We sell woodworking machines to joineries, kitchen makers and sign shops, and our own fitters install them.
We need a CNC gantry router with a four-zone vacuum table, 60 a year.

1. Cutter travel is 2,150 mm across, 4,200 mm along and 350 mm in height. Boards of 4,100 x 2,070 mm must be held by vacuum and trimmed all round.
2. The table carries 400 kg, spread. The customer's pump gives 0.3 bar below atmosphere. Odd pieces are held with M8 clamps that pull 2,000 N. The user must be able to make a worn table flat again.
3. Spindle: 5.5 kW, 18,000 rpm, ER32 collets, cutters up to 2 kg, changed by hand.
4. Speed is 20 m/min along and across and 10 m/min in height. A side force of 300 N may move the cutter by 0.3 mm at most.
5. The running machine stays within 6.0 x 3.5 m of floor and 3.0 m of height. It weighs less than 2 t.
6. It travels in lorries 2.45 m wide inside. Our fitters must be able to part it and join it again without rewiring.
7. Control cabinet (400 V, three phases), pump and extractor stand apart. Connections are a 63 mm vacuum pipe at the rear and a 120 mm extraction hose from above.
8. It runs two shifts in dusty halls at 10 to 30 °C.
9. The site fences the floor area. The machine itself keeps chips in at the cutter, stops when its guard opens, and has an emergency stop within reach wherever the head stands. The head must not drop when power fails.
10. Factory cost is at most 24,000 euros without cabinet and pump. The maker is a sheet-metal and welding shop. Its milling machine takes work of 640 x 440 mm; only flat plate may be larger, as it goes on a router.

# The design

**Which part moves**

The board is 4.1 m long and the floor allows 6.0 m. A table that moves under a fixed gantry sweeps at least twice the board's length, 8.2 m, so the bed stands still and the gantry travels. The bed becomes 4,570 x 2,140 mm, with its table at 850 mm.

I estimate the moving mass at 435 kg: 320 for the gantry, 80 for the carriage and 35 for the slide with its spindle. At 60 a year a casting pattern for the bed would cost too much, so I weld it from hollow section. The side beams are 200 x 100 x 5 and span 1,895 mm between legs. With the carriage at one side, that side carries about 2,700 N. Even as a simply supported span the beam sinks only 0.12 mm (I = 1.46e7 mm⁴).

The gantry beam is 300 x 180 x 6. A cut of 300 N at mid-span bends it 0.014 mm over 2,490 mm. The same cut at table height acts 562 mm below the beam's middle and twists it, which adds about 0.01 mm at the cutter. The rest of the 0.3 mm is left for uprights, guides and head.

**Driving 4.2 m**

A ball screw along the bed loses. At 32 mm diameter and 4.5 m length it whirls below 400 rpm, which is 8 m/min at a lead of 20. I use helical racks and pinions of 100 mm a turn.

A closed-loop NEMA 34 stepper gives 3.9 N m at 1,000 rpm after belt loss. Straight onto the pinion of 15.9 mm radius it would turn slower, but even its peak of 8.3 N m is only 520 N there. With the carriage and the 300 N cut at one side, 220 N would be left there to speed up 275 kg, at 0.8 m/s². A belt of 18 to 90 teeth turns the 3.9 N m into 1,225 N, and 1,000 rpm then gives exactly 20 m/min. Belts and pulleys also cost less than planetary gearboxes, and I can use the same reducer three times.

One motor for the gantry would be cheaper still. But accelerating 435 kg at 4.9 m/s² takes 2,100 N, which acts 1.1 m from the driven rail. The blocks, only 210 mm apart on each rail, would have to resist 2,300 N m, or 5.5 kN sideways on each of the four, and the undriven side would lag. So each side gets its own motor, and its own home sensor, which squares the gantry. Together they give 2,450 N.

At the peak of 5,200 N, with the beam's middle 692 mm above the rails, each size 25 block sees 5,200 x 0.692 / (2 x 0.21) = 8.6 kN, or about 10 with its share of the weight, against a rating of 26.5.

**Straight seats without a long mill**

Rails need straight seats 4.5 m long, and the shop's mill takes 640 mm. Sending 60 beds a year out to a gantry mill adds freight and hire to every machine. Shims under 76 screws a side take too long. I weld on bright flat bars, relieve the bed, and then pour 3 mm of steel-filled epoxy between bar and one straight master. The shoulders for rail and rack are cast in the same pour, so the mesh follows the rail. The beam's seats are made the same way. Everything now depends on that master, which isn't drawn yet: its straightness, and how it is checked, must be settled before the first pour.

**The head**

Carriage and slide are 20 mm plates of aluminium 6061, cut on the router as they are too long for the mill, with two size 20 rails and four blocks between them. Two risers 480 mm long reach down behind the spindle and act as ribs.

Height uses a 25 x 10 ball screw. It gives 2,200 N at 10 m/min, and its motor can carry a brake. The slide with a 2 kg cutter weighs 363 N, which turns the screw with 0.58 N m; the brake holds 4. The motor hangs behind the carriage plate and drives by a one-to-one belt, so it adds no height above the screw. The price is that the brake holds through that belt: if it breaks, the slide can sink. The brake must therefore move from the motor to the screw's own upper end, above the slide's highest point, as lower down the slide passes too close; screw and Z cover must grow to suit.

At the bottom buffer the collet nut stands 5 mm over the table, and 15 mm at the end of normal travel.

**A table that may be cut**

An aluminium table would blunt the cutters that touch it, and skimming it would be slow work for a wood spindle. I use eight PVC plates 20 mm thick, routed with a grid and a groove for sealing cord. All metal lies at least 3 mm below the top.

The outermost cords span 4,056 x 2,016 mm, so the board covers them. At 0.3 bar a part that seals over 200 x 200 mm is pressed down with 1,200 N. With friction of 0.25 that just resists the 300 N cut, and a part that slips can be thrown. To hold twice the cut, vacuum alone needs 600 / (0.25 x 0.03) = 80,000 mm², or about 283 x 283 mm; smaller areas need clamps.

PVC grows more than steel. Over 20 K a plate 2,398 mm long gains about 2.8 mm, or 1.4 each way from its middle. Its screws have 2 mm of play all round.

The extruded T-slots between the plates have flanges that reach under them. A clamp therefore pulls against the plate that it presses on, and not only on M5 screws.

Cross members 80 mm high and at least 40 mm wide, with 5 mm walls, stand every 400 mm. With 400 N on each of ten they sink 0.24 mm at most.

Each strip has its own 50 mm pipe and a ball valve at the front. Plugs close the ports that aren't needed.

**Parting it for the lorry**

The gantry is more than 3 m wide, so it has to come off the bed and travel lengthwise. Its cables run through a chain into a steel box in the side tray, where three inlets of different sizes take the cabinet's plugs. The bed's stop buttons are plugged in too. The pinions sit under their racks, so the gantry can't be lifted straight up. Fitters unbolt the box, the chain's foot and the earth leads and take off the rear stop posts. Then they roll the gantry, hanging in slings, off the rails' rear end onto short dummy rails that keep the balls in (not in the model yet). Blocks, chain and box come off with it as one.

The bed goes together first: weld, relieve, drill, paint, pour seats, fit rails and racks. Pipes go in while it is open, then table and panels. The uprights are bolted to their blocks, and the beam is squared and dowelled on them. Reducers are built on the bench. Carriage, slide and spindle follow, then covers and cable chains, and last the hood. For service the drive covers, Z cover and three hand covers on the beam come off with screws. A hand pump oils the lower rails; some blocks still need a grease gun.

**Check against the brief**

- Travel 2,150 x 4,200 x 350 mm, trimming all round: met.
- Holding boards by vacuum: layout met; leakage and flow to be tested.
- 400 kg on the table: met, 0.24 mm of sag in the members. Clamp pull of 2,000 N: to be tested.
- Renewable table: met for a little under 3 mm, where the cutter would reach the T-slots, and with limits. The rear 310 mm is out of reach and is made 3 mm low. Skimming right to the front edge takes a cutter 76 mm wide. After 1 mm of skimming the port plugs' knobs stand proud and must be trimmed. The grooves get shallower too, and have to be routed again.
- Spindle and collets: met, 5.5 kW, 18,000 rpm and ER32. 2 kg cutters: the Z drive carries them; the spindle's maker must confirm that its bearings do at full speed.
- 20 and 10 m/min: met, at 1,000 motor rpm.
- 0.3 mm at 300 N: I estimate 0.24; the shares of uprights, guides, drives and head, and the 0.08 mm of play in the rack mesh, have to be worked out, and the whole to be tested.
- Floor: met, about 5.3 x 3.16 m over hood and stop buttons. Height: met, about 2.7 m at the cable arch.
- Mass: met, about 1,700 kg.
- Lorry: met. The bed is 2,370 mm over tray and stop posts, once the inlet box is out. Parting without rewiring: met; only plugs and earth screws are undone.
- Vacuum pipe of 63 mm, hose of 120 mm, separate cabinet: met.
- 10 to 30 °C: met for the table's growth. Two shifts in dust: to be tested. Racks have their teeth down or to the rear, and the blocks have wipers.
- Guard: the hood's door has a coded switch that makes the inverter brake the spindle. How long a 2 kg cutter runs on must be worked out; if a hand can reach it sooner, the door needs a lock. Chips: to be tested; a brush surrounds the cutter, but hood and skirt are open to the rear. Thrown cutters: missed. The panes are 4 mm of polycarbonate, as acrylic breaks into shards, but they are untested, and most cutters would fly below them, at 1.5 mm of silicone skirt or out of the open rear. The skirt must become heavy overlapping strips, with more strips under the gantry beam. Their thickness, overlap and hangers have to be worked out, and panes and strips tested with a thrown cutter.
- Emergency stop: missed halfway along the bed, where the nearest button is 2 m away while the gantry stands at either end. A pull cord along each side must be added. There is a button on every side. The hood can cover the one on the front, so each drive cover has its own, which travels with the gantry. The fourth is at the bed's rear. There the gantry can overhang the bed by 320 mm, so a 70 x 70 tube holds the button's head 345 mm out. The inlet box has no gland to spare, so the two buttons on the bed share one lead in series, and so do the two on the gantry.
- Head held without power: missed, as the brake holds it only while the belt is whole. The brake for the screw's end, its fixing, the longer screw and the taller Z cover have to be worked out.
- Milling: a welded upright covers 512 x 286 mm, within the mill's 640 x 440, but stands 705 mm tall while its sole and crown are faced. The shop must say whether that height fits.
- Cost: not costed; parts and hours must be priced against the 24,000 euros before release. Cast seats, belt reducers, steppers and welded tube serve it.

**A head on a belt, a guard too weak**

The model that follows still has both. Each of them holds up its release, and so do the missing pull cords.

design.py (build123d, millimetres) builds the pieces and their assembly, and ends with product, the parts list, where each made piece names the folder of its shop programs. Its other words: bodies: what moves as one, the first standing still; joins: how the copies of a body hold; joints: a tree, each at 0 in the pose drawn; stops: copies that meet at the end of a range; couples: gears, screws, belts and cables; cables: drawn only; order: each copy with the way it comes from, and how far; show: about six seconds of the product at work; slings: cloth or cord fast to two bodies; bends: pressed aside as the other moves; carries: the load of its use; yearly: how many are made in a year; spec: the ratings, loads, sizes and flows of such a product; drives: what moves each axis; tools: tool points with their payload; unit: two parts of one bought reducer or screw. Part 1 of 5:

FILE: design.py
"""Three-axis gantry router with a four-zone vacuum table, 2150 x 4200 x 350.

The bed runs along x from its valve end. The machine's Y axis moves along x, its X axis along y.
"""

import math
from collections import defaultdict
from functools import cache
from itertools import pairwise, zip_longest

from build123d import *


# ---------------------------------------------------------------- axes
Y_TRAVEL, X_TRAVEL, Z_TRAVEL, OVERTRAVEL = 4200, 2150, 350, 10  # each stroke ends so far short of its buffers
Y_ENDS, X_END = (275, 275 + Y_TRAVEL + 2 * OVERTRAVEL), X_TRAVEL / 2 + OVERTRAVEL  # gantry and carriage on their buffers; along x the cutter stays over the table
GANTRY_X, HEAD_Y, TIP_Z = 4050, 30, 1070

# ---------------------------------------------------------------- bed
BED_L, BED_W, TABLE_Z, TABLE_T = 4570, 2140, 850, 20
MID, SIDE, FRAME_Z = BED_L / 2, BED_W / 2, TABLE_Z - TABLE_T
BEAM_W, BEAM_H, BEAM_WALL, CAP_T = 100, 200, 5, 5  # a wall is as thick as the screws that are tapped into it
LEG, LEG_WALL, FOOT_T, FOOT_OUT, FOOT_HOLE = 260, 4, 10, 65, 22
LEG_TOP = FRAME_Z - BEAM_H
LEG_X, LEG_Y = (LEG / 2, MID, BED_L - LEG / 2), SIDE - LEG / 2
BAY, END_BAY = MID - 1.5 * LEG, BED_W - 2 * LEG  # clear between the legs
TIE, TIE_WALL, BRACE_WALL, TIE_TOP = 100, 4, 2, 270
MEMBER_W, SEAM_W, MEMBER_H, MEMBER_WALL, MEMBER_PITCH, MEMBERS = 40, 60, 80, 5, 400, 10
MEMBER_L = BED_W - 2 * BEAM_W
MEMBER_X = [MEMBER_PITCH * (k + 1) for k in range(MEMBERS)]
# Bed and beam are too long for the mill. Once they are welded and stress-relieved, the seats of rails and racks, each with its datum shoulder,
# are cast in steel-filled epoxy against one straight master
BEDDING = 3
LEDGE_W, LEDGE_T, SEAT_Z = 50, 25, 720
LEDGE_Z = SEAT_Z - BEDDING
Y_RAIL_L, Y_RAIL_Y = 4550, SIDE + 30
Y_POST, Y_POST_X, Y_POST_Z, Y_POST_SINK = (30, 55), 20, 705, 13  # steel end stops: diameter and length
Y_POST_THREAD = 24  # depth of their M12 threads in the ledge
Y_BUFFER, X_BUFFER, Z_BUFFER = (30, 20, 8, 20), (25, 20, 6, 18), (20, 25, 6, 18)  # rubber, pressed along its axis: diameter, height, stud and its length

# ---------------------------------------------------------------- table
STRIP_W, STRIP_PITCH, SEAM_X, SEAM_IN, SEAM_GAP = 490, 520, 2400, 15, 4
SKIM, SKIM_END = 3, 4260  # the machine skims its own table: all metal lies so far under the top, and so does the end that it can't reach
STRIP_Y = [(k - 1.5) * STRIP_PITCH for k in range(4)]
SLOT_Y = [-STRIP_PITCH, 0, STRIP_PITCH]
SLOT_W, SLOT_H, SLOT_MOUTH, SLOT_ROOM, SLOT_FLOOR, SLOT_LIP = 29, TABLE_T - SKIM, 10, 18, 3, 3.5  # for DIN 508 nuts 10 x M8, which pass over the screw heads
SLOT_FLANGE, SLOT_PLAY = 15, 1  # flanges reach under the plates, so a clamp pulls against the plate that it presses on
REBATE = SLOT_W / 2 + SLOT_FLANGE + SLOT_PLAY - (STRIP_PITCH - STRIP_W) / 2
SLOT_X = [BEAM_W / 2, *MEMBER_X, BED_L - BEAM_W / 2]
TRIM_W, TRIM_H, TRIM_LIP, TRIM_Y = 44, SLOT_H, 10, SIDE - 22
TRIM_X = [(k - 5.5) * MEMBER_PITCH for k in range(12)]
TRIM_SLOT_X = [x for x in TRIM_X if abs(x) > MEMBER_PITCH]  # the middle two screws place the trim; the others stand in slots
GRID, GROOVE, GROOVE_DEEP, GRID_W, CORD_OUT, CORD_BEND = 50, 6, 5, 400, 25, 15  # grooves for 7 mm foam cord
FRONT_GRID, REAR_GRID = (125, 2325), (2475, 4125)
PORT_X = [625 + 2 * MEMBER_PITCH * k for k in range(5)]
PORT_D, PORT_T, PORT_RECESS, PORT_DEEP, PORT_HOLE = 54, 6, 60, 11, 26
PLUG_D, PLUG_T, PLUG_L, PLUG_GRIP = 34, 2, 12, 0.4  # a rubber plug shuts each port that the work doesn't cover
PORT_SEAL, PORT_GROOVE = 2, (28.2, 2.6)  # the O-ring's cord; diameter and height of its groove
TABLE_SCREW_Y, TABLE_SINK, TABLE_HOLE, TABLE_SEAT = 175, 11, 9, 20  # screw and washer have 2 of play all round, as PVC grows more than steel
FRONT_SCREW_X, REAR_SCREW_X = (BEAM_W / 2, *MEMBER_X[1:4:2], SEAM_X - SEAM_IN), (SEAM_X + SEAM_IN, *MEMBER_X[7::2], BED_L - BEAM_W / 2)

# ---------------------------------------------------------------- vacuum pipes
RISER_D, ZONE_D, MAIN_D, PIPE_WALL, MAIN_WALL, CEMENT = 25, 50, 63, 2, 3, 0.1
CLIP_FOOT, CLIP_W, CLIP_LIFT = 5, 20, {ZONE_D: 5, MAIN_D: 12}
ZONE_X, ZONE_Z = (520, 3930), FRAME_Z - MEMBER_H - CLIP_LIFT[ZONE_D] - ZONE_D / 2
TEE = {ZONE_D: (RISER_D, 14, 26), MAIN_D: (ZONE_D, 33, 33)}  # reducing tees: the branch, and from the middle to the stops of run and branch
RISER_Z = (ZONE_Z + TEE[ZONE_D][2], TABLE_Z - PORT_DEEP + PORT_T)
RISER_LEAD, RISER_LEAD_ANGLE = 2, 20  # the lead-in for the O-ring, ISO 3601-2
RISER_TIP = RISER_D - 2 * RISER_LEAD * math.tan(math.radians(RISER_LEAD_ANGLE))
MAIN_Y, MAIN_Z, MAIN_END, SOCKET_DEEP, ELBOW = 680, TIE_TOP + CLIP_LIFT[MAIN_D] + MAIN_D / 2, BED_L + 40, 35, 35
MANIFOLD_END = MAIN_Y - ELBOW
VALVE_X, VALVE_Z, VALVE_PITCH, VALVE_BODY, VALVE_L, VALVE_SCREW = 55, 405, 320, 80, 110, 28
VALVE_BALL, VALVE_BORE, VALVE_HOLE, HOSE_WALL = 48, 32, 24, 3
VALVE_Y = [(k - 1.5) * VALVE_PITCH for k in range(4)]

# ---------------------------------------------------------------- panels, nose and tray
THIN, SHEET, STOUT = 1.5, 2, 3  # sheet gauges
PANEL_BEND, LONG_BEND = 4, 6  # inside radii of panels and covers, and of nose and trays; the rest is bent at one thickness
EDGE_BREAK = 0.3  # on the cut edges of trays, covers, hood, lid, nose, trim and routed plates that a hand meets
PANEL_H, PANEL_Z, PANEL_STEP, PANEL_EAR, PANEL_RETURN = LEG_TOP - TIE_TOP - 2, (LEG_TOP + TIE_TOP) / 2, 20, 34, 16
PANEL_SCREW_IN, PANEL_SCREW_Z, FRONT_PROUD = 15, 127, 13
VALVE_FACE = VALVE_X + FRONT_PROUD  # from a valve's axis to the panel's face
TAB_W, TAB_T, TAB_L = 30, 5, 320
GEM = [(-55, 50), (-95, 10), (-10, -75), (10, -75), (95, 10), (55, 50)]
NOSE_TOP, NOSE_TIP, NOSE_KNEE, NOSE_FOOT = (-SHEET, 829), (-80, 783), (-SHEET, 672), 635
NOSE_W, NOSE_TIP_W, NOSE_SCREW_Z, NOSE_SCREW_PITCH, EAR_Y, EAR_Z = 1043, 1018, 650, 420, 1060, (650, 810)
STOP_Y, FRONT_TRIM_W, FRONT_TRIM_PITCH = 965, 86, 350
STOP_ARM, STOP_FACE = (70, 4, 300), 5  # the tube that holds the rear stop button clear of the gantry: size, wall, length; from its end to the plate's face
TRAY_W, TRAY_Z, TRAY_TOP, TRAY_BACK, TRAY_SCREW_Z = 125, 320, 455, 492, 474
TRAY_SCREW_X = [x + dx for x in LEG_X for dx in (-80, 80)]
LEAD_Z, LEAD_HOLE, GROMMET_RIM = 400, 20, 2.5  # the lead of the bed's two stop buttons leaves the middle leg here
LEAD_IN = 15  # it enters the side beam this far inside its middle
EARTH_RING, EARTH_WASHER, EARTH_REACH = (5.3, 9.5, 0.8), (5.1, 9.2, 1.2), 11.3  # bore, outside, thickness; from the screw to the barrel's end

# ---------------------------------------------------------------- inlet box in the tray
BOX_X, BOX_Y, BOX_Z = (2650, 3170), (SIDE + 10, SIDE + TRAY_W - 8), (TRAY_Z + SHEET, 470)
BOX_RIM, BOX_GASKET, BOX_SCREW_IN, BOX_BOLTS = (16, 4), 2, 9, (420, 56)
BOX_MID = (sum(BOX_X) / 2, sum(BOX_Y) / 2)
SKID_OUT, SKID_H, SKID_L, SKID_ANGLE = 10, 10, 40, 30  # the lid's skids for the Y chain: start beyond the box, height, flat top and ramps
INLET_Z, INLET_HOLES, INLET_CUT, INLET_BACK, INLET_FLANGE, INLET_NOTCH = 400, 32, 35, 10, 4, (2765, 3175, 360)
# rectangular connectors of three sizes, so that no plug fits another's inlet: x, housing, holes, cut-out, pins, their rows and diameter, rating
INLETS = {"Signal": (2830, "10 B", 83, 60, 42, 6, 1.6, "250 V 10 A"), "Motor": (2960, "24 B", 130, 108, 46, 4, 2.5, "500 V 16 A"), "Spindle": (3100, "16 B", 103, 82, 6, 2, 4, "690 V 35 A")}
# cable glands: length of thread, across flats, height, thinnest and thickest cable, the lock nut's flats
GLAND = {12: (8, 15, 21, 3.5, 7, 18), 16: (8, 19, 23, 4.5, 10, 22), 20: (9, 25, 27, 7, 13, 26)}
GLAND_PITCH, GLAND_NUT, GLAND_GRID, GLAND_Z = 1.5, 5, (34, 35), 346
# for each cable: its diameter and, from the bed's side and from below, the column and row of its gland
CABLES = {"earth": (4, 0, 0), "spindle": (12, 0, 1), "x motor": (9, 1, 0), "z motor": (9, 1, 1), "signal": (8, 1, 2), "near motor": (9, 1, 3), "near home": (4, 2, 0), "far motor": (9, 2, 1),
          "gantry stop": (6, 2, 2), "far home": (4, 2, 3), "bed stop": (6, 0, 2), "frame earth": (4, 0, 3)}
LEAD_SOCKET = (12, 18, 40)  # the bed's stop buttons are plugged in, so that gantry, chain and box come off as one: thread, diameter, length with the plug

# ---------------------------------------------------------------- guides, racks and belts
# rail: width, height, waist, screw, counterbore depth; block: height, gap, width, length, steel length, holes along and across, thread depth
GUIDE = {25: dict(w=23, h=22, waist=16.6, screw=6, sink=9, top=40, gap=5.5, wide=48, long=84, steel=58, along=35, across=35, deep=8),
         20: dict(w=20, h=17.5, waist=14.6, screw=5, sink=8.5, top=30, gap=4.6, wide=44, long=77.5, steel=50.5, along=36, across=32, deep=6)}
RAIL_PITCH = 60
MODULE, TOOTH_PITCH, PINION_TEETH, PINION_W, PINION_HUB, BACKLASH = 1.5, 5, 20, 18, 12, 0.08
HELIX = math.acos(MODULE * math.pi / TOOTH_PITCH)
FLANK = math.atan(math.tan(math.radians(20)) / math.cos(HELIX))
PINION_R = PINION_TEETH * TOOTH_PITCH / math.tau
RACK_W, RACK_H, RACK_BOLT, RACK_SINK = 20, 25, 10, 7
RACK_LINE = RACK_H - MODULE  # from the back to the pitch line
Y_RACK_L, X_RACK_L, RACK_PITCH = 4360, 2480, 240  # the butt joints between a rack's lengths are left out
BELT_PITCH, BELT_W, BELT_BACK, BELT_LAND = 5, 15, 1.17, 0.57  # HTD 5M
BELT_TOOTH, PULLEY_GROOVE = (3.2, 1.94), (1.75, 0.35)  # width and height; radius and how far its centre lies under the rim
BIG_TEETH, SMALL_TEETH, BELT_TEETH, Z_TEETH, Z_BELT_TEETH = 90, 18, 120, 24, 80
PULLEY_L, PULLEY_HUB, PULLEY_FLANGE = 28, 8, 1.5
BELT_AT = (PULLEY_L + PULLEY_HUB) / 2  # from the hub's end to the belt's middle
KEY, KEY_L, KEY_DEEP, KEY_EDGE = 5, 25, 3, 0.3  # DIN 6885

# ---------------------------------------------------------------- belt reducer, three of them; z runs along the pinion shaft, x toward the motor
MOTOR, MOTOR_L, MOTOR_HOLES, MOTOR_PILOT, MOTOR_FLANGE, MOTOR_SHAFT, MOTOR_SHAFT_L = 86, 118, 69.6, 73, 9, 14, 37  # NEMA 34
ENCODER_L, BRAKE_L = 25, 45
BASE_X, BASE_W, BASE_T, BASE_BOLTS = (-60, 215), 170, 10, [(x, y) for x in (-45, 85) for y in (-70, 70)]
POST_D, POST_L, POST_GRID = 16, 40, (80, 110)
MOTOR_PLATE = (110, 136, 8)
MOTOR_AT = BASE_T + POST_L + MOTOR_PLATE[2]
PULLEY_AT, PINION_AT = MOTOR_AT - MOTOR_SHAFT_L, -65
BALL_6004, BALL_7204 = (20, 27, 42, 12), (20, 29, 47, 14)  # bore, over the inner ring, outside, width
SLEEVE_D, SLEEVE_FLANGE, SLEEVE_PCD, SLEEVE_Z, SLEEVE_BORE = 56, 84, 70, (-38, 18), 36
JOURNAL, SLEEVE_SEAT = BALL_6004[0] + 0.01, BALL_6004[2] + 0.02  # inner rings are pressed onto m5; outer rings slide into H7, with retaining compound
COLLAR_D, BIG_BORE, CLIP_GROOVE, CLIP_T = 25, 17, 19, 1.2
END_WASHER, END_NIP, END_THREAD = (5.5, 20, 3), 0.5, 19  # the shaft ends short, so that its M5 end screw clamps the pinion to the collar

# ---------------------------------------------------------------- gantry; x counts from 100 behind the middle of its feet
UPRIGHT_Y, UPRIGHT_T, THICK, FACED = 1183, 15, 20, 19  # sole and crown plates are faced after welding
SOLE_X, Y_BLOCK_X, Y_PINION_X = -100, 105, -50  # blocks and pinion lie toward the cutter
SOLE_L, SOLE_Y, SOLE_Z, SOLE_SINK, BLOCK_SINK = 300, SIDE + 4, SEAT_Z + GUIDE[25]["top"], 6, 7
Y_PINION_Z = SEAT_Z - RACK_LINE - PINION_R
LUG, LUG_X = (30, 35, 30), Y_ENDS[0] + SOLE_X - Y_POST_X - Y_POST[0] / 2 - Y_BUFFER[1]
Y_BUFFER_Y = UPRIGHT_Y - LUG[1] + Y_BUFFER[0] / 2
BRIDGE_L, BRIDGE_W, BRIDGE_H, BRIDGE_WALL, BRIDGE_X, BRIDGE_Z = 2780, 180, 300, 6, 78, 1262
BRIDGE_FRONT, BRIDGE_BACK, BRIDGE_TOP = BRIDGE_X - BRIDGE_W / 2, BRIDGE_X + BRIDGE_W / 2, BRIDGE_Z + BRIDGE_H
CROWN_W, CROWN_Y, PAD_T = 140, (1130, 1360), 15  # the plate on top of each upright, and the tapped pad inside the beam
CROWN_BOLTS, CROWN_DOWELS = [(x, y) for x in (-50, 50) for y in (1155, 1335)], [(0, 1155), (0, 1335)]
DOWEL_D, DOWEL_L = 8, 40
WAY, WAY_Y, BUSH = 50, 1265, (46, 49.6, 58, 3)  # cable way into the beam; its bush's bore, outside, flange and the flange's thickness
HAND_HOLE, HAND_Y, HAND_Z, HAND_COVER, HAND_GRID = 90, (-WAY_Y, 400, WAY_Y), 1420, 124, 96  # in the beam's rear wall, where the cables turn
RIB_T, RIB_W, RIB_TOE, RIBS = 10, 150, 25, {"front": (13, 905), "rear": (109, 745)}  # x and lower end
RIB_SNIPE = (35, 40)  # the upper corner is cut off, so that rib and weld end short of the crown's outer bolt heads
X_RAIL_L, X_RAIL_Z, X_STRIP = 2700, (1290, 1534), (30, 10)
X_RACK_X, X_RACK_Z = 10, BRIDGE_TOP + X_STRIP[1] + BEDDING
X_SEAT = BRIDGE_FRONT - X_STRIP[1] - BEDDING
X_PINION_X = X_RACK_X + RACK_LINE + PINION_R
X_POST, X_POST_Y = (50, 55), 1355
X_TRAY_W, X_TRAY_Z, X_TRAY_LIP, X_TRAY_SCREW_Z, X_TRAY_PITCH = 95, 1283, 20, 1315, 440
X_WAY = (260, 1380)  # where the cables leave the beam
Y_WAY, Y_WAY_SLOT = (65, 588), (100, 30)  # where they enter the far upright
Y_HOME, X_HOME, Z_HOME_Y = (55, 650), (130, 105), 50  # sensors; each switches at the end of its stroke, as its target's edge passes its axis
SENSOR_L, SENSOR_GAP, SENSOR_NUT, Y_FLAG, X_DOG_D = 50, 2, (17, 4), (20, 80), 8
OIL_Y, OIL_Z, OIL_HOLES, OIL_WAY = 1100, 1480, 70, 25

# drive cover: outline seen from the side (x, z) and from the front (y, z)
COVER_TOP, COVER_BAND, COVER_LEDGE, COVER_BELLY, COVER_CHIN, COVER_SUMP = BRIDGE_Z - 1, 1232, 1065, (890, 735), 660, 555
COVER_FRONT, COVER_REAR = (-20, -260, -190, -140), (152, 255, 210, 140)  # x at top, belly, chin and sump
COVER_OUT = (1370, 1445, 1540, 1470, 1390)  # y at top, ledge, belly, chin and sump

# ---------------------------------------------------------------- head; y counts from its middle
CARRIAGE_BACK = X_SEAT - GUIDE[25]["top"]
CARRIAGE_FRONT, CARRIAGE_TOP, X_BLOCK_Y = CARRIAGE_BACK - THICK, 2000, 200
SHELF_T, SHELF_END, SHELF_EAR, SHELF_W = 12, 382, 110, 150
SHELF_TOP = X_RACK_Z + RACK_W / 2 - PINION_AT - POST_L
SHELF_SCREW_Y, SHELF_WAY, EAR_W = (-205, -170, -45, 45, 170, 205), (205, 102), X_POST_Y - X_POST[0] / 2 - X_BUFFER[1] - X_END
HOOD_W, HOOD_FRONT, HOOD_HINGE, HOOD_BACK, HOOD_CUT, HOOD_Z = 260, -665, -259, -50, 40, (1268, 1573)
CASE_W, CASE_FRONT, CASE_BACK, CASE_CAP, CASE_TOP, CASE_NECK = 145, -150, 382, 2021, 2157, -50
CASE = [(CASE_FRONT, CASE_CAP), (CASE_FRONT, 2114), (-105, CASE_TOP), (268, CASE_TOP), (CASE_BACK, 2090), (CASE_BACK, SHELF_TOP)]
CASE_CUT, CASE_SCREWS = 30, [(-32, 1660), (-32, 1920), (50, SHELF_TOP + 25), (290, SHELF_TOP + 25)]  # the cap's front is narrower by so much a side
GUSSET_T = 12
GUSSET_Y = CASE_W - SHEET - GUSSET_T / 2
GUSSET_SCREW_Z, GUSSET_SCREW_X = (1700, 1830, 1960), (-20, 110, 330)
Z_RAIL_L, Z_RAIL_Y, Z_RAIL_Z, Z_BLOCK_Z = 730, 88, 1630, (1585, 1835)
Z_SEAT, Z_GROOVE, Z_RISER, Z_RISER_L, RISER_SINK = 2, 24, 42, 330, 7  # rails and bearing blocks lie against the edges of milled seats so deep
RISER_MID, RISER_TAIL, TAIL_SCREW_Z = sum(Z_BLOCK_Z) / 2, 150, (1410, 1445, 1480)  # the risers reach down behind the spindle, as ribs of the slide plate
SLIDE_BACK = CARRIAGE_FRONT + Z_SEAT - GUIDE[20]["top"] - Z_RISER
SLIDE_FRONT, SLIDE_W, SLIDE_Z, SLIDE_WAIST = SLIDE_BACK - THICK, 230, (1275, 2015), 1335  # below its waist it is narrower, and passes the uprights
Z_DOWN = 265  # the collet nut stops 5 over the table, so that short cutters reach it
Z_UP = Z_TRAVEL + 2 * OVERTRAVEL - Z_DOWN
GREASE_AT, GREASE_BLOCK, GREASE_SCREW = (10, 1960), (60, 60, 25), 20  # the distributor on the slide

# ball screw and its blocks
SCREW_X, SCREW_D, SCREW_LEAD = (CARRIAGE_FRONT + SLIDE_BACK) / 2, 25, 10
SEAT_FRONT, SEAT_W, SEAT_BACK, SEAT_BOLT_Y, SEAT_PLAY, SEAT_RUN = 33, 110, CARRIAGE_FRONT + Z_SEAT - SCREW_X, 42, 0.3, 7
SEAT_Y = (-SEAT_W / 2, SEAT_W / 2 + SEAT_PLAY)  # both blocks are pushed against their seats' near edges; the play lies at the far ones
SHIM = 1.5  # under the nut's housing; it is ground to the gap that is measured there, so that the screw isn't pulled aside
HOUSING_BACK = SCREW_X - SLIDE_BACK - SHIM
NUT_D, NUT_L, NUT_FLANGE, NUT_FLAT, NUT_PCD, NUT_HOUSING = 40, 73, (62, 12), 48, 51, 75
HEAD_BLOCK, FOOT_BLOCK, CAP_HOLES, RING_L, LOCK_NUT = 34, 20, (44, 48), 10, (32, 9.6)
HEAD_BORE, CAP_PLATE, RING_D, Z_BUFFER_X = 40, (64, 68, 6), (28, 20.1), -8
Z_PULLEY_Z = CARRIAGE_TOP + MOTOR_SHAFT_L - PULLEY_L
HEAD_BLOCK_TOP, CAP_NIP = Z_PULLEY_Z - 22, 0.3  # the outer rings stand proud, so that the cap clamps them
BEARING_TOP = HEAD_BLOCK_TOP + CAP_NIP
SHOULDER_Z = BEARING_TOP - 2 * BALL_7204[3]
NUT_Z = HEAD_BLOCK_TOP - HEAD_BLOCK - Z_BUFFER[1] - Z_UP - NUT_HOUSING
FOOT_BLOCK_TOP = NUT_Z - Z_DOWN - Z_BUFFER[1]
Z_HOME = (Z_HOME_Y, NUT_Z + NUT_HOUSING + Z_UP - OVERTRAVEL)
Z_PLATE_W, Z_PLATE_T, Z_PLATE_END, Z_PLATE_Y = 140, 10, 75, (-58, -38, 38, 58)
GUARD_W, GUARD_END, GUARD_H, GUARD_LOW, GUARD_FOOT, GUARD_SCREW = 57, 25.5, 31, 3, (36, 90), (-44, 37)  # over the Z belt
BOARD, BOARD_HOLES, BOARD_Z, STANDOFF = (120, 60, 1.6), (110, 50), 1735, 10
TERMINALS = {"signal": (5, 19), "x home": (-30, -19), "z home": (-13, -19), "setter": (7, -19), "brake": (27, -19), "door": (42, -19)}

# spindle, dust shoe and hood
SPINDLE_L, SPINDLE_W, SPINDLE_Z, SPINDLE_NOSE, COWL = 104, 120, (1270, 1590), (90, 1175), 60
SPINDLE_X = SLIDE_FRONT - THICK - SPINDLE_L / 2
MOUNT_W, MOUNT_Z, MOUNT_Y, SPINDLE_BOLT_Y, MOUNT_BOLT_Z = 180, (1275, 1485), 75, 40, (1300, 1380, 1460)
NUT_FACE, CUTTER_D, CUTTER_L = TIP_Z + 50, 12.7, 90  # ER32
SHOE_L, SHOE_W, SHOE_Z, SHOE_WALL, SHOE_NECK, SHOE_COLLAR = 260, 180, (1145, 1245), 4, -160, 23
DUCT_W, DUCT_Z, DUCT_X, DUCT_TOP = 132, 1185, -288, 1310
BRUSH_T, BRUSH_IN, BRUSH_Z = 6, 8, TIP_Z + 2
SHOE_SLIT = 5  # the collar's slit stays open on a wide print and a warm spindle
SHOE_PLAY = 0.4  # on each side of brush and duct in the printed shoe; polyurethane glue fills it
HOSE_D, HOSE_SKIN, HOSE_RIB, HOSE_LAP = 120, 1.5, 3.5, 45
STUB_AT, STUB_TILT, STUB_L, HANGER_X = (70, -225, 1900), 30, 150, 100  # the stub's mouth and its rise; the hanger stands so far along it
HOSE_BOW = [(-510, -10, 1470), (-410, -105, 1590), (-385, -340, 1700), (-260, -395, 1810), (-95, -295, 1850)]  # 1190 free; the lowest Z takes 1090
CUFF_BARB = 0.5  # on the shoe's spigot, behind the hose's clip
WINDOW, WINDOW_Z, WINDOW_X, PANE, PANE_HOLES = (245, 182), 1424, -456, (285, 214, 4), (265, 196)
WING_T, STILE, DOOR_TUBE = 6, (30, 10), (25, 2)  # wing, stile and tubes keep the door from sagging
TUBE_MITRE, CORNER_GAP = 22.5, 1  # the tubes are one frame round the near corner, where they stand off the sheet's bends
HINGE_Z, HINGE, HINGE_HOLES = (1298, 1545), (50, 24, 4), (16, 32)
SKIRT_Z, STRIP_H, STRIP_L, SKIRT_SCREW_Z, SKIRT_PITCH = (TABLE_Z + 6, 1300), 24, 300, 1284, 140
CATCH_Z, SETTER_AT, MAGNET = 1420, (-150, 1330), (20, 3)
SWITCH_Z, SWITCH, SWITCH_HOLES = 1510, (26, 36, 13), 22  # the door's safety switch, on the far side

# cable chains
CHAIN_W, Y_CHAIN_W, CHAIN_H, CHAIN_SIDE, CHAIN_BAR = 73, 105, 35, 8, 5  # 25 x 57 and 25 x 89 inside
LINK, CHAIN_END, CHAIN_WALL, CHAIN_HOLES, Y_CHAIN_HOLES = 36, 54, 1.5, 44, 76
Y_CHAIN_X, Y_CHAIN_Y, Y_CHAIN_TOP, Y_CHAIN_END, Y_LOOP_X = 2330, 1131, 550, -60, 2040
X_CHAIN_X, X_CHAIN_END, X_LOOP_Y = 216, -20, -610
Z_CHAIN_Y, Z_CHAIN_Z, ANCHOR = 200, (1886, 1950), (150, 54)
Z_CHAIN_ARCH = [(-172, 2176), (-68, 2429), (91, 2577), (223, 2605), (324, 2525), (357, 2371)]

PITCH = {3: 0.5, 4: 0.7, 5: 0.8, 6: 1, 8: 1.25, 10: 1.5, 12: 1.75}
CLEAR = {3: 3.4, 4: 4.5, 5: 5.5, 6: 6.6, 8: 9, 10: 11, 12: 13.5}
LONG_HOLE = (8, CLEAR[5])  # a slot that an M5 button head covers; it takes up the scatter between holes that lie far apart
COUNTERBORE = {4: 8.5, 5: 9.5, 6: 11, 8: 15, 12: 20}
CAP_HEAD = {3: (5.5, 2.5), 4: (7, 3), 5: (8.5, 4), 6: (10, 5), 8: (13, 6), 12: (18, 10)}  # ISO 4762: head, key
BUTTON_HEAD = {3: (5.7, 1.65, 2), 4: (7.6, 2.2, 2.5), 5: (9.5, 2.75, 3)}  # ISO 7380: head, height, key
NUT = {4: (7, 3.2, 5), 5: (8, 4.7, 6.2), 6: (10, 5.2, 7)}  # ISO 10511: across flats, height of the hexagon, height
WASHER = {4: (4.3, 9, 0.8), 6: (6.4, 12, 1.6)}  # ISO 7089: bore, outside, thickness
WEDGE_WASHER, SEALING_WASHER, STUD = (8.7, 16.6, 2.5), (5.3, 16, 2.5), (4, 12)

UP, DOWN, REAR, FRONT, FAR, NEAR = (0, 0, 1), (0, 0, -1), (1, 0, 0), (-1, 0, 0), (0, 1, 0), (0, -1, 0)
LOW = (Align.CENTER, Align.CENTER, Align.MIN)


# ================================================================ features
def spot(point, out=UP, x=None):
    """A place whose z points out of the work."""
    return Location(Plane(point, x or (FAR if abs(out[0]) > 0.9 else Vector(out).cross(Vector(out).cross(Vector(FRONT)))), out))


def spots(points, out=UP):
    return [spot(p, out) for p in points]


def grid(a, b, z=0.0, at=(0, 0)):
    return [(at[0] + i * a / 2, at[1] + j * b / 2, z) for i in (-1, 1) for j in (-1, 1)]


def row(count, pitch):
    return [(k - (count - 1) / 2) * pitch for k in range(count)]


def sunk(places, by):
    return [p * Pos(0, 0, -by) for p in places]


def on(frames, places):
    return [f * p for f in (frames if isinstance(frames, list) else [frames]) for p in places]


def bore(places, d, depth):
    with Locations(*places):
        Cylinder(d / 2, depth, align=(Align.CENTER, Align.CENTER, Align.MAX), mode=Mode.SUBTRACT)


def counterbore(places, screw, sink, depth):
    bore(places, CLEAR[screw], depth)
    bore(places, COUNTERBORE[screw], sink)


def turned(outline):
    """A solid of revolution about z, from (radius, z)."""
    with BuildPart(mode=Mode.PRIVATE) as part:
        with BuildSketch(Plane.XZ):
            Polygon(*outline, align=None)
        revolve(axis=Axis.Z)
    return part.part


def blind_thread(places, d, depth):
    """Tapped to depth, drilled three pitches further."""
    core, end = (d - PITCH[d]) / 2, depth + 3 * PITCH[d]
    hole = turned([(0, 0), (d / 2, 0), (d / 2, -depth), (core, -depth), (core, -end), (0, -end - core * math.tan(math.radians(31)))])
    with Locations(*places):
        add(hole, mode=Mode.SUBTRACT)


def box(x, y, z, mode=Mode.ADD):
    with Locations((min(x), min(y), min(z))):
        Box(abs(x[1] - x[0]), abs(y[1] - y[0]), abs(z[1] - z[0]), align=Align.MIN, mode=mode)


def rod(place, d, length):
    with Locations(place):
        Cylinder(d / 2, length, align=LOW)


def slots(places, length, width, depth):
    with BuildSketch(*[Plane(p) for p in places]) as outline:
        SlotOverall(length, width)
    extrude(outline.sketch, amount=-depth, mode=Mode.SUBTRACT)


def plate(outline, thick, plane=Plane.XY, corner=0):
    """An outline on a plane, thickened along the plane's normal."""
    with BuildSketch(plane) as face:
        Polygon(*outline, align=None)
        if corner:
            fillet(face.vertices(), corner)
    extrude(face.sketch, amount=thick, dir=plane.z_dir)


def oblong(x, y):
    return [(x[0], y[0]), (x[1], y[0]), (x[1], y[1]), (x[0], y[1])]


def both(half):
    return -half, half


def hollow_section(w, h, wall, length, plane):
    with BuildSketch(plane) as section:
        RectangleRounded(w, h, 2 * wall)
        RectangleRounded(w - 2 * wall, h - 2 * wall, wall, mode=Mode.SUBTRACT)
    extrude(section.sketch, amount=length / 2, both=True)


def pipe(d, length, wall=PIPE_WALL):
    with BuildSketch() as section:
        Circle(d / 2)
        Circle(d / 2 - wall, mode=Mode.SUBTRACT)
    extrude(section.sketch, amount=length)


def between(at, a, b):
    """The value at `at` on the line through the pairs a and b."""
    return a[1] + (b[1] - a[1]) * (at - a[0]) / (b[0] - a[0])


def fold(rows, t, about, radius=None):
    """Sheet folded about lines along the axis `about`. A row is a point of its section and the two edges there; the metal lies to the left."""
    radius = radius or t
    space = {"x": lambda u, v, w: Vector(w, u, v), "y": lambda u, v, w: Vector(u, w, v), "z": Vector}[about]
    legs = []
    for a, b in pairwise(rows):
        run = Vector(b[0] - a[0], b[1] - a[1])
        if run.length > 1e-6:
            if not legs or run.get_angle(legs[-1]["way"]) > 0.01:
                legs.append({"start": Vector(a[:2]), "way": run.normalized(), "stations": []})
            legs[-1]["stations"] += [((Vector(r[:2]) - legs[-1]["start"]).length, r[2], r[3]) for r in (a, b)]
    turns = [math.atan2(p["way"].cross(q["way"]).Z, p["way"].dot(q["way"])) for p, q in pairwise(legs)]
    setbacks = [0, *((radius + t * (a > 0)) * math.tan(abs(a) / 2) for a in turns), 0]
    for leg, before, after in zip(legs, setbacks, setbacks[1:]):
        marks = list(dict.fromkeys(leg["stations"]))
        for k, near, s in ((0, 1, before), (-1, -2, marks[-1][0] - after)):
            marks[k] = (s, *(between(s, (marks[k][0], marks[k][i]), (marks[near][0], marks[near][i])) for i in (1, 2)))
        leg["marks"], leg["left"] = marks, Vector(-leg["way"].Y, leg["way"].X)
        plane = Plane(space(leg["start"].X, leg["start"].Y, 0), space(leg["way"].X, leg["way"].Y, 0), space(leg["left"].X, leg["left"].Y, 0))
        sign = round(plane.y_dir.dot(space(0, 0, 1)))
        plate(list(dict.fromkeys([(s, sign * lo) for s, lo, hi in marks] + [(s, sign * hi) for s, lo, hi in marks[::-1]])), t, plane)
    for (p, q), turn in zip(pairwise(legs), turns):
        lo, hi = max(p["marks"][-1][1], q["marks"][0][1]), min(p["marks"][-1][2], q["marks"][0][2])
        edge = p["start"] + p["way"] * p["marks"][-1][0]
        centre = edge + p["left"] * (radius + t if turn > 0 else -radius)
        corners = [space(c.X, c.Y, w) for c, w in ((edge, lo), (edge + p["left"] * t, lo), (edge + p["left"] * t, hi), (edge, hi))]
        axis = space(1, 0, 0).cross(space(0, 1, 0)) * math.copysign(1, turn)
        revolve(Face(Wire.make_polygon(corners)), Axis(space(centre.X, centre.Y, 0), axis), math.degrees(abs(turn)))


def break_edges(part, t, by, free=lambda middle: True):
    """Chamfers a sheet's cut edges on both its sides. `free` picks them by their middles, where the others lie in a weld."""
    across = lambda edge: abs(edge.length - t) < 1e-3
    cuts = [face for face in part.faces() if any(map(across, face.edges())) and not any(edge.is_closed for edge in face.edges()) and free(face.center())]
    if by:
        chamfer([edge for face in cuts for edge in face.edges() if not across(edge)], by)


def inset(points, by):
    """An open outline moved to its left."""
    ways = [(Vector(b) - Vector(a)).normalized() for a, b in pairwise(points)]
    lefts = [Vector(-w.Y, w.X) for w in (ways[0], *ways, ways[-1])]
    return [tuple(Vector(p) + (a + b) * (by / (1 + a.dot(b))))[:2] for p, (a, b) in zip(points, pairwise(lefts))]


def hose(path, inside, radii):
    """A ribbed hose along a path: its outside passes through circles of these radii, at even steps."""
    steps = [k / (len(radii) - 1) for k in range(len(radii))]
    planes = [Plane(path @ s, (path % s).cross(Vector(FAR)), path % s) for s in steps]
    ribs, lining = [[Wire.make_circle(r, plane) for r, plane in zip(sizes, planes)] for sizes in (radii, [inside / 2] * len(radii))]
    walls = [Face.make_surface_from_curves(a, b) for rings in (ribs, lining) for a, b in pairwise(rings)]
    return Solid(Shell(walls + [Face(ribs[k], [lining[k]]) for k in (0, -1)])).fix()


def bent(start, leave, through, arrive, end, straight):
    """A smooth path with a straight length at each end."""
    a, b = Vector(start) + Vector(leave) * straight, Vector(end) - Vector(arrive) * straight
    return Wire([Edge.make_line(start, a), Edge.make_spline([a, *map(Vector, through), b], [Vector(leave), Vector(arrive)], scale=False), Edge.make_line(b, end)])


# ================================================================ bed
def make_foot_plate():
    with BuildPart() as part:
        plate(oblong(both(LEG / 2), (-LEG / 2 - FOOT_OUT, LEG / 2)), FOOT_T, corner=2 * LEG_WALL)
        bore([spot((0, -LEG / 2 - FOOT_OUT / 2, FOOT_T))], FOOT_HOLE, FOOT_T)  # for an M20 levelling foot
    return part.part


def make_leg():
    with BuildPart() as part:
        hollow_section(LEG, LEG, LEG_WALL, LEG_TOP - FOOT_T, Plane.XY.offset((LEG_TOP + FOOT_T) / 2))
    return part.part


def make_tray_leg():
    with BuildPart() as part:
        add(make_leg())
        bore(spots([(x - LEG_X[0], LEG / 2, TRAY_SCREW_Z) for x in TRAY_SCREW_X[:2]], FAR), 4, LEG_WALL)
        bore([spot((0, LEG / 2, LEAD_Z), FAR)], LEAD_HOLE, LEG_WALL)
    return part.part


# Each side has its own flag at the rear, so that homing squares the gantry; the far side has a limit flag at the front too
Y_FLAG_X = [end + Y_HOME[0] + way * (Y_FLAG[0] / 2 - OVERTRAVEL) for end, way in zip(Y_ENDS, (-1, 1))]
Y_FLAGS = [spot((Y_FLAG_X[end], side * SIDE, Y_HOME[1]), (0, side, 0)) for end, side in ((1, -1), (1, 1), (0, 1))]
EARTH_X, EARTH_Z = 2460, 655  # the frame's earth screw


def make_side_beam():
    with BuildPart() as part:
        hollow_section(BEAM_W, BEAM_H, BEAM_WALL, BED_L - 2 * CAP_T, Plane.YZ)
        bore(spots([(x, SIDE - BEAM_W / 2 - TRIM_Y, BEAM_H / 2) for x in TRIM_X]), 5, BEAM_WALL)
        bore([spot((0, 0, -BEAM_H / 2), DOWN)], LEAD_HOLE, BEAM_WALL)
        bore([spot((MID - EARTH_X, -BEAM_W / 2, EARTH_Z - FRAME_Z + BEAM_H / 2), NEAR)], 5, BEAM_WALL)
    return part.part


def make_beam_cap():
    with BuildPart() as part:
        plate(oblong(both(BEAM_W / 2), both(BEAM_H / 2)), CAP_T, corner=2 * BEAM_WALL)
    return part.part


def make_front_cap():
    with BuildPart() as part:
        add(make_beam_cap())
        bore(spots([(EAR_Y - SIDE + BEAM_W / 2, z - FRAME_Z + BEAM_H / 2, CAP_T) for z in EAR_Z]), 5, CAP_T)
        bore([spot((-LEAD_IN, 0, CAP_T))], LEAD_HOLE, CAP_T)
    return part.part


def make_rear_cap():
    with BuildPart() as part:
        add(make_beam_cap())
        bore([spot((-LEAD_IN, 0, CAP_T))], LEAD_HOLE, CAP_T)
    return part.part


STOP_SCREWS = [spot((side * (STOP_ARM[0] / 2 + SHEET), 0, STOP_ARM[2] - 12), (side, 0, 0)) for side in (-1, 1)]


def make_stop_arm():
    """It stands on z = 0, and the leads run inside it."""
    size, wall, length = STOP_ARM
    with BuildPart() as part:
        hollow_section(size, size, wall, length, Plane.XY.offset(length / 2))
        bore(sunk(STOP_SCREWS, SHEET), 4, wall)
    return part.part


def make_stop_plate(edge=EDGE_BREAK):
    """It closes the arm, whose end stays clear of the bends."""
    half, low, face = STOP_ARM[0] / 2, STOP_ARM[2] - 24, STOP_ARM[2] + STOP_FACE
    side = half + SHEET
    with BuildPart() as part:
        fold([(x, z, *both(half)) for x, z in ((side, low), (side, face), (-side, face), (-side, low))], SHEET, "y")
        break_edges(part, SHEET, edge)
        bore(STOP_SCREWS, CLEAR[4], SHEET)
        bore([Pos(0, 0, face)], 22.3, SHEET)
    return part.part


def table_threads(top, wall, rows):
    bore(spots([(0, y, top) for y in SLOT_Y]), 5, wall)
    if rows:
        bore(spots([(x, y + dy, top) for x in rows for y in STRIP_Y for dy in both(TABLE_SCREW_Y)]), 5, wall)


def make_end_beam():
    with BuildPart() as part:
        hollow_section(BEAM_W, BEAM_H, BEAM_WALL, MEMBER_L, Plane.XZ)
        table_threads(BEAM_H / 2, BEAM_WALL, [0])
        bore(spots([(-BEAM_W / 2, y, NOSE_SCREW_Z - FRAME_Z + BEAM_H / 2) for y in row(5, NOSE_SCREW_PITCH)], FRONT), 5, BEAM_WALL)
    return part.part


def member(rows, wide=MEMBER_W):
    with BuildPart() as part:
        hollow_section(wide, MEMBER_H, MEMBER_WALL, MEMBER_L, Plane.XZ)
        table_threads(MEMBER_H / 2, MEMBER_WALL, rows)
        if not rows:
            bore(spots([(0, y + dy, -MEMBER_H / 2) for y in STRIP_Y for dy in both(ZONE_D / 2 + 15)], DOWN), 4, MEMBER_WALL)
    return part.part


def make_pipe_member():
    return member([])


def make_table_member():
    return member([0])


def make_seam_member():
    return member(both(SEAM_IN), SEAM_W)


def make_lower_rail():
    with BuildPart() as part:
        hollow_section(TIE, TIE, BRACE_WALL, BAY, Plane.YZ)
    return part.part


def make_lower_tie():
    with BuildPart() as part:
        hollow_section(TIE, TIE, TIE_WALL, END_BAY, Plane.XZ)
        bore(spots([(0, MAIN_Y + dy, TIE / 2) for dy in both(MAIN_D / 2 + 15)]), 4, TIE_WALL)
    return part.part


def rail_holes(length):
    return row(int((length - 16) // RAIL_PITCH) + 1, RAIL_PITCH)


def rack_holes(length):
    return row(math.ceil(length / RACK_PITCH), RACK_PITCH)


def make_rail_ledge():
    """Its top is at z = 0, the face that is welded to the beam at y = 0."""
    with BuildPart() as part:
        box(both(MID), (-LEDGE_W, 0), (-LEDGE_T, 0))
        blind_thread(spots([(x, SIDE - Y_RAIL_Y, 0) for x in rail_holes(Y_RAIL_L)]), 6, 15)
        blind_thread(spots([(x, -LEDGE_W, BEDDING - RACK_BOLT) for x in rack_holes(Y_RACK_L)], NEAR), 6, 15)
        blind_thread(spots([(x, -LEDGE_W, Y_POST_Z - LEDGE_Z) for x in both(MID - Y_POST_X)], NEAR), 12, Y_POST_THREAD)
    return part.part


def make_y_bedding():
    """It lies on the ledge, whose top is z = 0. The rail is pushed against its inner shoulder and the rack up against its lip, so the mesh follows the rail."""
    datum, out = SIDE - Y_RAIL_Y + GUIDE[25]["w"] / 2, -LEDGE_W - BEDDING
    with BuildPart() as part:
        box(both(MID), (-LEDGE_W, datum + 2 * BEDDING), (0, BEDDING))
        box(both(MID), (datum, datum + 2 * BEDDING), (BEDDING, 2 * BEDDING))
        box(both(Y_RACK_L / 2), (out, -LEDGE_W), (-LEDGE_T, BEDDING))
        box(both(Y_RACK_L / 2), (out - 2 * BEDDING, BEDDING - LEDGE_W), (BEDDING, 2 * BEDDING))
        bore(spots([(x, SIDE - Y_RAIL_Y, BEDDING) for x in rail_holes(Y_RAIL_L)]), CLEAR[6], BEDDING)
        bore(spots([(x, out, BEDDING - RACK_BOLT) for x in rack_holes(Y_RACK_L)], NEAR), CLEAR[6], BEDDING)
    return part.part


def make_y_stop_post():
    (d, length), hole, seat = Y_POST, CLEAR[12] / 2, COUNTERBORE[12] / 2
    return turned([(hole, 0), (d / 2, 0), (d / 2, length - 1), (d / 2 - 1, length), (seat + 0.5, length), (seat, length - 0.5), (seat, length - Y_POST_SINK), (hole, length - Y_POST_SINK)])


def round_bar(d, length):
    with BuildPart() as part:
        rod(Pos(), d, length)
    return part.part


def make_home_flag():
    return round_bar(*Y_FLAG)


def make_panel_tab():
    with BuildPart() as part:
        box(both(TAB_W / 2), (0, TAB_T), both(TAB_L / 2))
        bore(spots([(0, 0, z) for z in both(PANEL_SCREW_Z)], NEAR), 5, TAB_T)
    return part.part


def panel_screws(bay):
    return spots([(x, PANEL_STEP, z) for x in both(bay / 2 - PANEL_SCREW_IN) for z in both(PANEL_SCREW_Z)], NEAR)


def panel(bay):
    """A pan whose face lies on y = 0, with a sunk ear at each end."""
    end, step, edges = bay / 2 - 1, bay / 2 - PANEL_EAR, both(PANEL_H / 2 - PANEL_BEND - THIN)
    with BuildPart() as part:
        fold([(x, y, *edges) for x, y in ((-end, PANEL_STEP), (-step - THIN, PANEL_STEP), (-step - THIN, 0), (step + THIN, 0), (step + THIN, PANEL_STEP), (end, PANEL_STEP))], THIN, "z", PANEL_BEND)
        fold([(y, z, *both(step - 2 * PANEL_BEND)) for y, z in ((PANEL_RETURN, PANEL_H / 2), (0, PANEL_H / 2), (0, -PANEL_H / 2), (PANEL_RETURN, -PANEL_H / 2))], THIN, "x", PANEL_BEND)
        bore(panel_screws(bay), CLEAR[5], THIN)
    return part.part


def make_side_panel():
    return panel(BAY)


def make_front_panel():
    with BuildPart() as part:
        add(panel(END_BAY))
        bore(spots([(y, 0, VALVE_Z - PANEL_Z) for y in VALVE_Y], NEAR), VALVE_HOLE, THIN)
        bore(spots([(y, 0, VALVE_Z - PANEL_Z + dz) for y in VALVE_Y for dz in both(VALVE_SCREW)], NEAR), CLEAR[5], THIN)
    return part.part


def make_rear_panel():
    with BuildPart() as part:
        add(panel(END_BAY))
        bore([spot((MAIN_Y, 0, MAIN_Z - PANEL_Z), NEAR)], MAIN_D + 2, THIN)
    return part.part


def make_valve_plate():
    with BuildPart() as part:
        plate(GEM, SHEET, corner=8)
        bore([spot((0, 0, SHEET))], 18, SHEET)
        bore(spots([(0, y, SHEET) for y in both(VALVE_SCREW)]), CLEAR[5], SHEET)
    return part.part


NOSE_SLOPE = (Vector(NOSE_TOP[0], 0, NOSE_TOP[1]) - Vector(NOSE_TIP[0], 0, NOSE_TIP[1])).normalized()
NOSE_FACE = Location(Plane(((NOSE_TOP[0] + NOSE_TIP[0]) / 2, 0, (NOSE_TOP[1] + NOSE_TIP[1]) / 2), NOSE_SLOPE, NOSE_SLOPE.cross(Vector(FAR))))
FRONT_TRIM_SCREWS = spots([(0, y, 0) for y in row(6, FRONT_TRIM_PITCH)])
NOSE_SCREWS = spots([(-SHEET, y, NOSE_SCREW_Z) for y in row(5, NOSE_SCREW_PITCH)], FRONT)


def make_nose(edge=EDGE_BREAK):
    with BuildPart() as part:
        fold([(*NOSE_TOP, *both(NOSE_W)), (*NOSE_TIP, *both(NOSE_TIP_W)), (*NOSE_KNEE, *both(NOSE_W)), (-SHEET, NOSE_FOOT, *both(NOSE_W))], SHEET, "y", LONG_BEND)
        break_edges(part, SHEET, edge, lambda middle: abs(middle.Y) < SHEET)  # the others are welded to its ends
        bore([screw for screw in NOSE_SCREWS if not screw.position.Y], CLEAR[5], SHEET)  # the middle screw places it
        slots([screw for screw in NOSE_SCREWS if screw.position.Y], *LONG_HOLE, SHEET)
        bore(on(NOSE_FACE, FRONT_TRIM_SCREWS), CLEAR[4], SHEET)
        bore([NOSE_FACE * Pos(0, STOP_Y)], 22.3, SHEET)
    return part.part


def make_far_nose_end():
    ear = (NOSE_FOOT, NOSE_TOP[1])
    tip, root = [(x, between(x, (NOSE_TIP[0], NOSE_TIP_W), (NOSE_TOP[0], NOSE_W))) for x in (NOSE_TIP[0] + 5, 0)]
    with BuildPart() as part:
        fold([(*tip, NOSE_TIP[1] - 7, NOSE_TIP[1] + 3), (*root, NOSE_KNEE[1] - 3, NOSE_TOP[1]), (*root, *ear), (0, SIDE, *ear)], SHEET, "z")
        slots(spots([(-SHEET, EAR_Y, z) for z in EAR_Z], FRONT), *LONG_HOLE, SHEET)
    return part.part


def make_near_nose_end():
    return mirror(make_far_nose_end(), Plane.XZ)


def make_front_trim(edge=EDGE_BREAK):
    half = FRONT_TRIM_W / 2
    with BuildPart() as part:
        plate([(4 - half, -NOSE_TIP_W), (half, 2 - NOSE_W), (half, NOSE_W - 2), (4 - half, NOSE_TIP_W)], SHEET, corner=2)
        bore(sunk(FRONT_TRIM_SCREWS, -SHEET), CLEAR[4], SHEET)
        bore([spot((0, STOP_Y, SHEET))], 22.3, SHEET)
        break_edges(part, SHEET, edge)
    return part.part


def t_slot_outline(top):
    """Half of a T-slot's inside, from its lip down to the corner of its floor."""
    roof = top - SLOT_LIP
    return [(SLOT_MOUTH / 2, top), (SLOT_MOUTH / 2, roof), (SLOT_ROOM / 2, roof), (SLOT_ROOM / 2, SLOT_FLOOR)]


def slotted_section(outside, top):
    inside = t_slot_outline(top)
    return [*outside, *inside, *[(-y, z) for y, z in inside[::-1]]]


def flanged(half, top):
    """One side of a profile, from its foot up over the flange."""
    return [(half + SLOT_FLANGE, 0), (half + SLOT_FLANGE, SLOT_FLOOR), (half, SLOT_FLOOR), (half, top)]


T_SLOT = slotted_section([*[(-y, z) for y, z in flanged(SLOT_W / 2, SLOT_H)[::-1]], *flanged(SLOT_W / 2, SLOT_H)], SLOT_H)
EDGE_TRIM = slotted_section([(-TRIM_W / 2, TRIM_H), (-TRIM_W / 2 - 3, TRIM_H - 3), (-TRIM_W / 2 - 3, -TRIM_LIP), (-TRIM_W / 2, -TRIM_LIP), (-TRIM_W / 2, 0), *flanged(TRIM_W / 2, TRIM_H)], TRIM_H)
TRIM_VOIDS = [oblong((-TRIM_W / 2, -12), (SLOT_FLOOR, TRIM_H - SLOT_LIP)), oblong((12, TRIM_W / 2 - 3), (SLOT_FLOOR, TRIM_H - SLOT_LIP))]


def make_t_slot():
    with BuildPart() as part:
        plate(T_SLOT, BED_L, Plane.YZ)
        bore(spots([(x, 0, SLOT_FLOOR) for x in SLOT_X]), CLEAR[5], SLOT_FLOOR)
    return part.part


def make_edge_trim():
    with BuildPart() as part:
        with BuildSketch(Plane.YZ):
            Polygon(*EDGE_TRIM, align=None)
            for void in TRIM_VOIDS:
                Polygon(*void, align=None, mode=Mode.SUBTRACT)
        extrude(amount=MID, both=True, dir=REAR)
        bore(spots([(x, 0, SLOT_FLOOR) for x in TRIM_X if x not in TRIM_SLOT_X]), CLEAR[5], SLOT_FLOOR)
        slots(spots([(x, 0, SLOT_FLOOR) for x in TRIM_SLOT_X]), *LONG_HOLE, SLOT_FLOOR)
    return part.part

def cord_face(field):
    """The groove round a field of the grid, in which the sealing cord lies."""
    with BuildSketch() as ring:
        for grow, mode in ((GROOVE / 2, Mode.ADD), (-GROOVE / 2, Mode.SUBTRACT)):
            RectangleRounded(field[1] - field[0] + 2 * (CORD_OUT + grow), GRID_W + 2 * (CORD_OUT + grow), CORD_BEND + grow, mode=mode)
    return ring.face()


def table_screws(stations):
    return spots([(x, y, TABLE_T) for x in stations for y in both(TABLE_SCREW_Y)])


def table_plate(ends, field, stations):
    ports = spots([(x, 0, TABLE_T) for x in PORT_X if ends[0] < x < ends[1]])
    lands = [Wire.make_rect(GRID - GROOVE, GRID - GROOVE).moved(p) for p in GridLocations(GRID, GRID, (field[1] - field[0]) // GRID, GRID_W // GRID)]
    rim = RectangleRounded(field[1] - field[0] + GROOVE, GRID_W + GROOVE, GROOVE / 2).wire()
    grooves = [Pos(sum(field) / 2, 0, TABLE_T) * face for face in (Face(rim, lands), cord_face(field))]
    with BuildPart() as part:
        box(ends, both(STRIP_W / 2), (0, TABLE_T))
        for side in (-1, 1):
            box(ends, (side * STRIP_W / 2, side * (STRIP_W / 2 - REBATE)), (0, SLOT_FLOOR), Mode.SUBTRACT)
        if ends[1] > SKIM_END:
            box((SKIM_END, ends[1]), both(STRIP_W / 2), (TABLE_T - SKIM, TABLE_T), Mode.SUBTRACT)
        bore(table_screws(stations), TABLE_HOLE, TABLE_T)
        bore(table_screws(stations), TABLE_SEAT, TABLE_SINK)
        bore(ports, PORT_HOLE, TABLE_T)
        bore(ports, PORT_RECESS, PORT_DEEP)
        extrude(grooves, amount=GROOVE_DEEP, dir=DOWN, mode=Mode.SUBTRACT, clean=False)
    return part.part


def make_front_table_plate():
    return table_plate((0, SEAM_X - SEAM_GAP / 2), FRONT_GRID, FRONT_SCREW_X)


def make_rear_table_plate():
    return table_plate((SEAM_X + SEAM_GAP / 2, BED_L), REAR_GRID, REAR_SCREW_X)


def make_sealing_cord(field):
    """A round cord of 7 as it sits squeezed in the groove; the work presses it down by 2."""
    ring = Pos(sum(field) / 2, 0, TABLE_T - GROOVE_DEEP) * cord_face(field)
    with BuildPart() as part:
        extrude(ring, amount=GROOVE + 1, dir=UP)
        chamfer(part.faces().sort_by(Axis.Z)[-1].edges(), 1.5)
    return part.part


def make_port_ring():
    """It is cemented to the table plate and seals on the riser with an O-ring, so that a worn plate lifts off."""
    inner, outer, groove, high = (RISER_D + CEMENT) / 2, PORT_D / 2, PORT_GROOVE[0] / 2, PORT_GROOVE[1]
    return turned([(groove, 0), (outer, 0), (outer, PORT_T), (inner, PORT_T), (inner, high), (groove, high)])


def make_port_seal():
    with BuildPart() as part:
        Torus((RISER_D + PORT_SEAL) / 2, PORT_SEAL / 2)
    return part.part


def make_port_plug():
    """Its flange lies on z = 0, under a knob; the vacuum draws it tight."""
    stem = (RISER_D - 2 * PIPE_WALL + PLUG_GRIP) / 2
    return turned([(0, -PLUG_L), (stem - 1, -PLUG_L), (stem, 3 - PLUG_L), (stem, 0), (PLUG_D / 2, 0), (PLUG_D / 2, PLUG_T), (4, PLUG_T), (6, 2 * PLUG_T), (0, 2 * PLUG_T)])


def cut_pipe(d, length, wall=PIPE_WALL):
    with BuildPart() as part:
        pipe(d, length, wall)
    return part.part


def make_riser_pipe():
    """Its top is tapered, so that the port's O-ring slides over it."""
    inner, outer, length = RISER_D / 2 - PIPE_WALL, RISER_D / 2, RISER_Z[1] - RISER_Z[0]
    return turned([(inner, 0), (outer, 0), (outer, length - RISER_LEAD), (RISER_TIP / 2, length), (inner, length)])


def make_zone_pipe():
    return cut_pipe(ZONE_D, PORT_X[1] - PORT_X[0] - 2 * TEE[ZONE_D][1])


def make_zone_end_pipe():
    return cut_pipe(ZONE_D, PORT_X[0] - ZONE_X[0] - TEE[ZONE_D][1])


def make_manifold():
    return cut_pipe(MAIN_D, VALVE_PITCH - 2 * TEE[MAIN_D][1], MAIN_WALL)


def make_manifold_end():
    return cut_pipe(MAIN_D, MANIFOLD_END - VALVE_Y[-1] - TEE[MAIN_D][1], MAIN_WALL)


def make_tee(d, wall):
    """It runs along x with its branch upward; the sockets are d / 2 + 6 deep, to ISO 727."""
    branch, stop, branch_stop = TEE[d]
    arms = [(way, d, stop, wall) for way in (FRONT, REAR)] + [(UP, branch, branch_stop, PIPE_WALL)]
    with BuildPart() as part:
        rod(spot((-stop - d / 2 - 6, 0, 0), REAR), 1.2 * d, 2 * stop + d + 12)
        rod(Pos(), branch + 9, branch_stop + branch / 2 + 6)
        for way, size, at, thick in arms:
            deep = size / 2 + 6
            mouth = spot(Vector(way) * (at + deep), way)
            bore([mouth], size + CEMENT, deep)
            bore([mouth], size - 2 * thick, at + deep)
    return part.part


def make_main_pipe():
    return cut_pipe(MAIN_D, MAIN_END - VALVE_X - ELBOW, MAIN_WALL)


def make_pipe_cap(d):
    r = (d + CEMENT) / 2
    return turned([(0, 0), (r, 0), (r, SOCKET_DEEP - 5), (r + 4, SOCKET_DEEP - 5), (r + 4, -2), (r + 2, -4), (0, -4)])


def make_elbow():
    with BuildPart() as part:
        with BuildSketch(Plane.XZ.offset(ELBOW)):
            Circle(MAIN_D / 2 + 2)
            Circle(MAIN_D / 2 - MAIN_WALL, mode=Mode.SUBTRACT)
        revolve(axis=Axis((ELBOW, -ELBOW, 0), DOWN), revolution_arc=90)
        for mouth in (spot((0, -ELBOW, 0), NEAR), spot((ELBOW, 0, 0), REAR)):
            rod(mouth, MAIN_D + 8, SOCKET_DEEP - 5)
            bore(sunk([mouth], 5 - SOCKET_DEEP), MAIN_D + CEMENT, SOCKET_DEEP - 5)
    return part.part


def clamp_screws(d):
    return spots([(0, y, CLIP_FOOT) for y in both(d / 2 + 15)])


def make_pipe_clamp(d):
    """Its foot stands on z = 0, and the pipe runs along x."""
    with BuildPart() as part:
        box(both(CLIP_W / 2), both(d / 2 + 23), (0, CLIP_FOOT))
        box(both(CLIP_W / 2), both(12), (0, CLIP_LIFT[d]))
        rod(spot((-CLIP_W / 2, 0, d / 2 + CLIP_LIFT[d]), REAR), d + 8, CLIP_W)
        bore([spot((CLIP_W / 2, 0, d / 2 + CLIP_LIFT[d]), REAR)], d, CLIP_W)
        bore(clamp_screws(d), CLEAR[4], CLIP_FOOT)
    return part.part
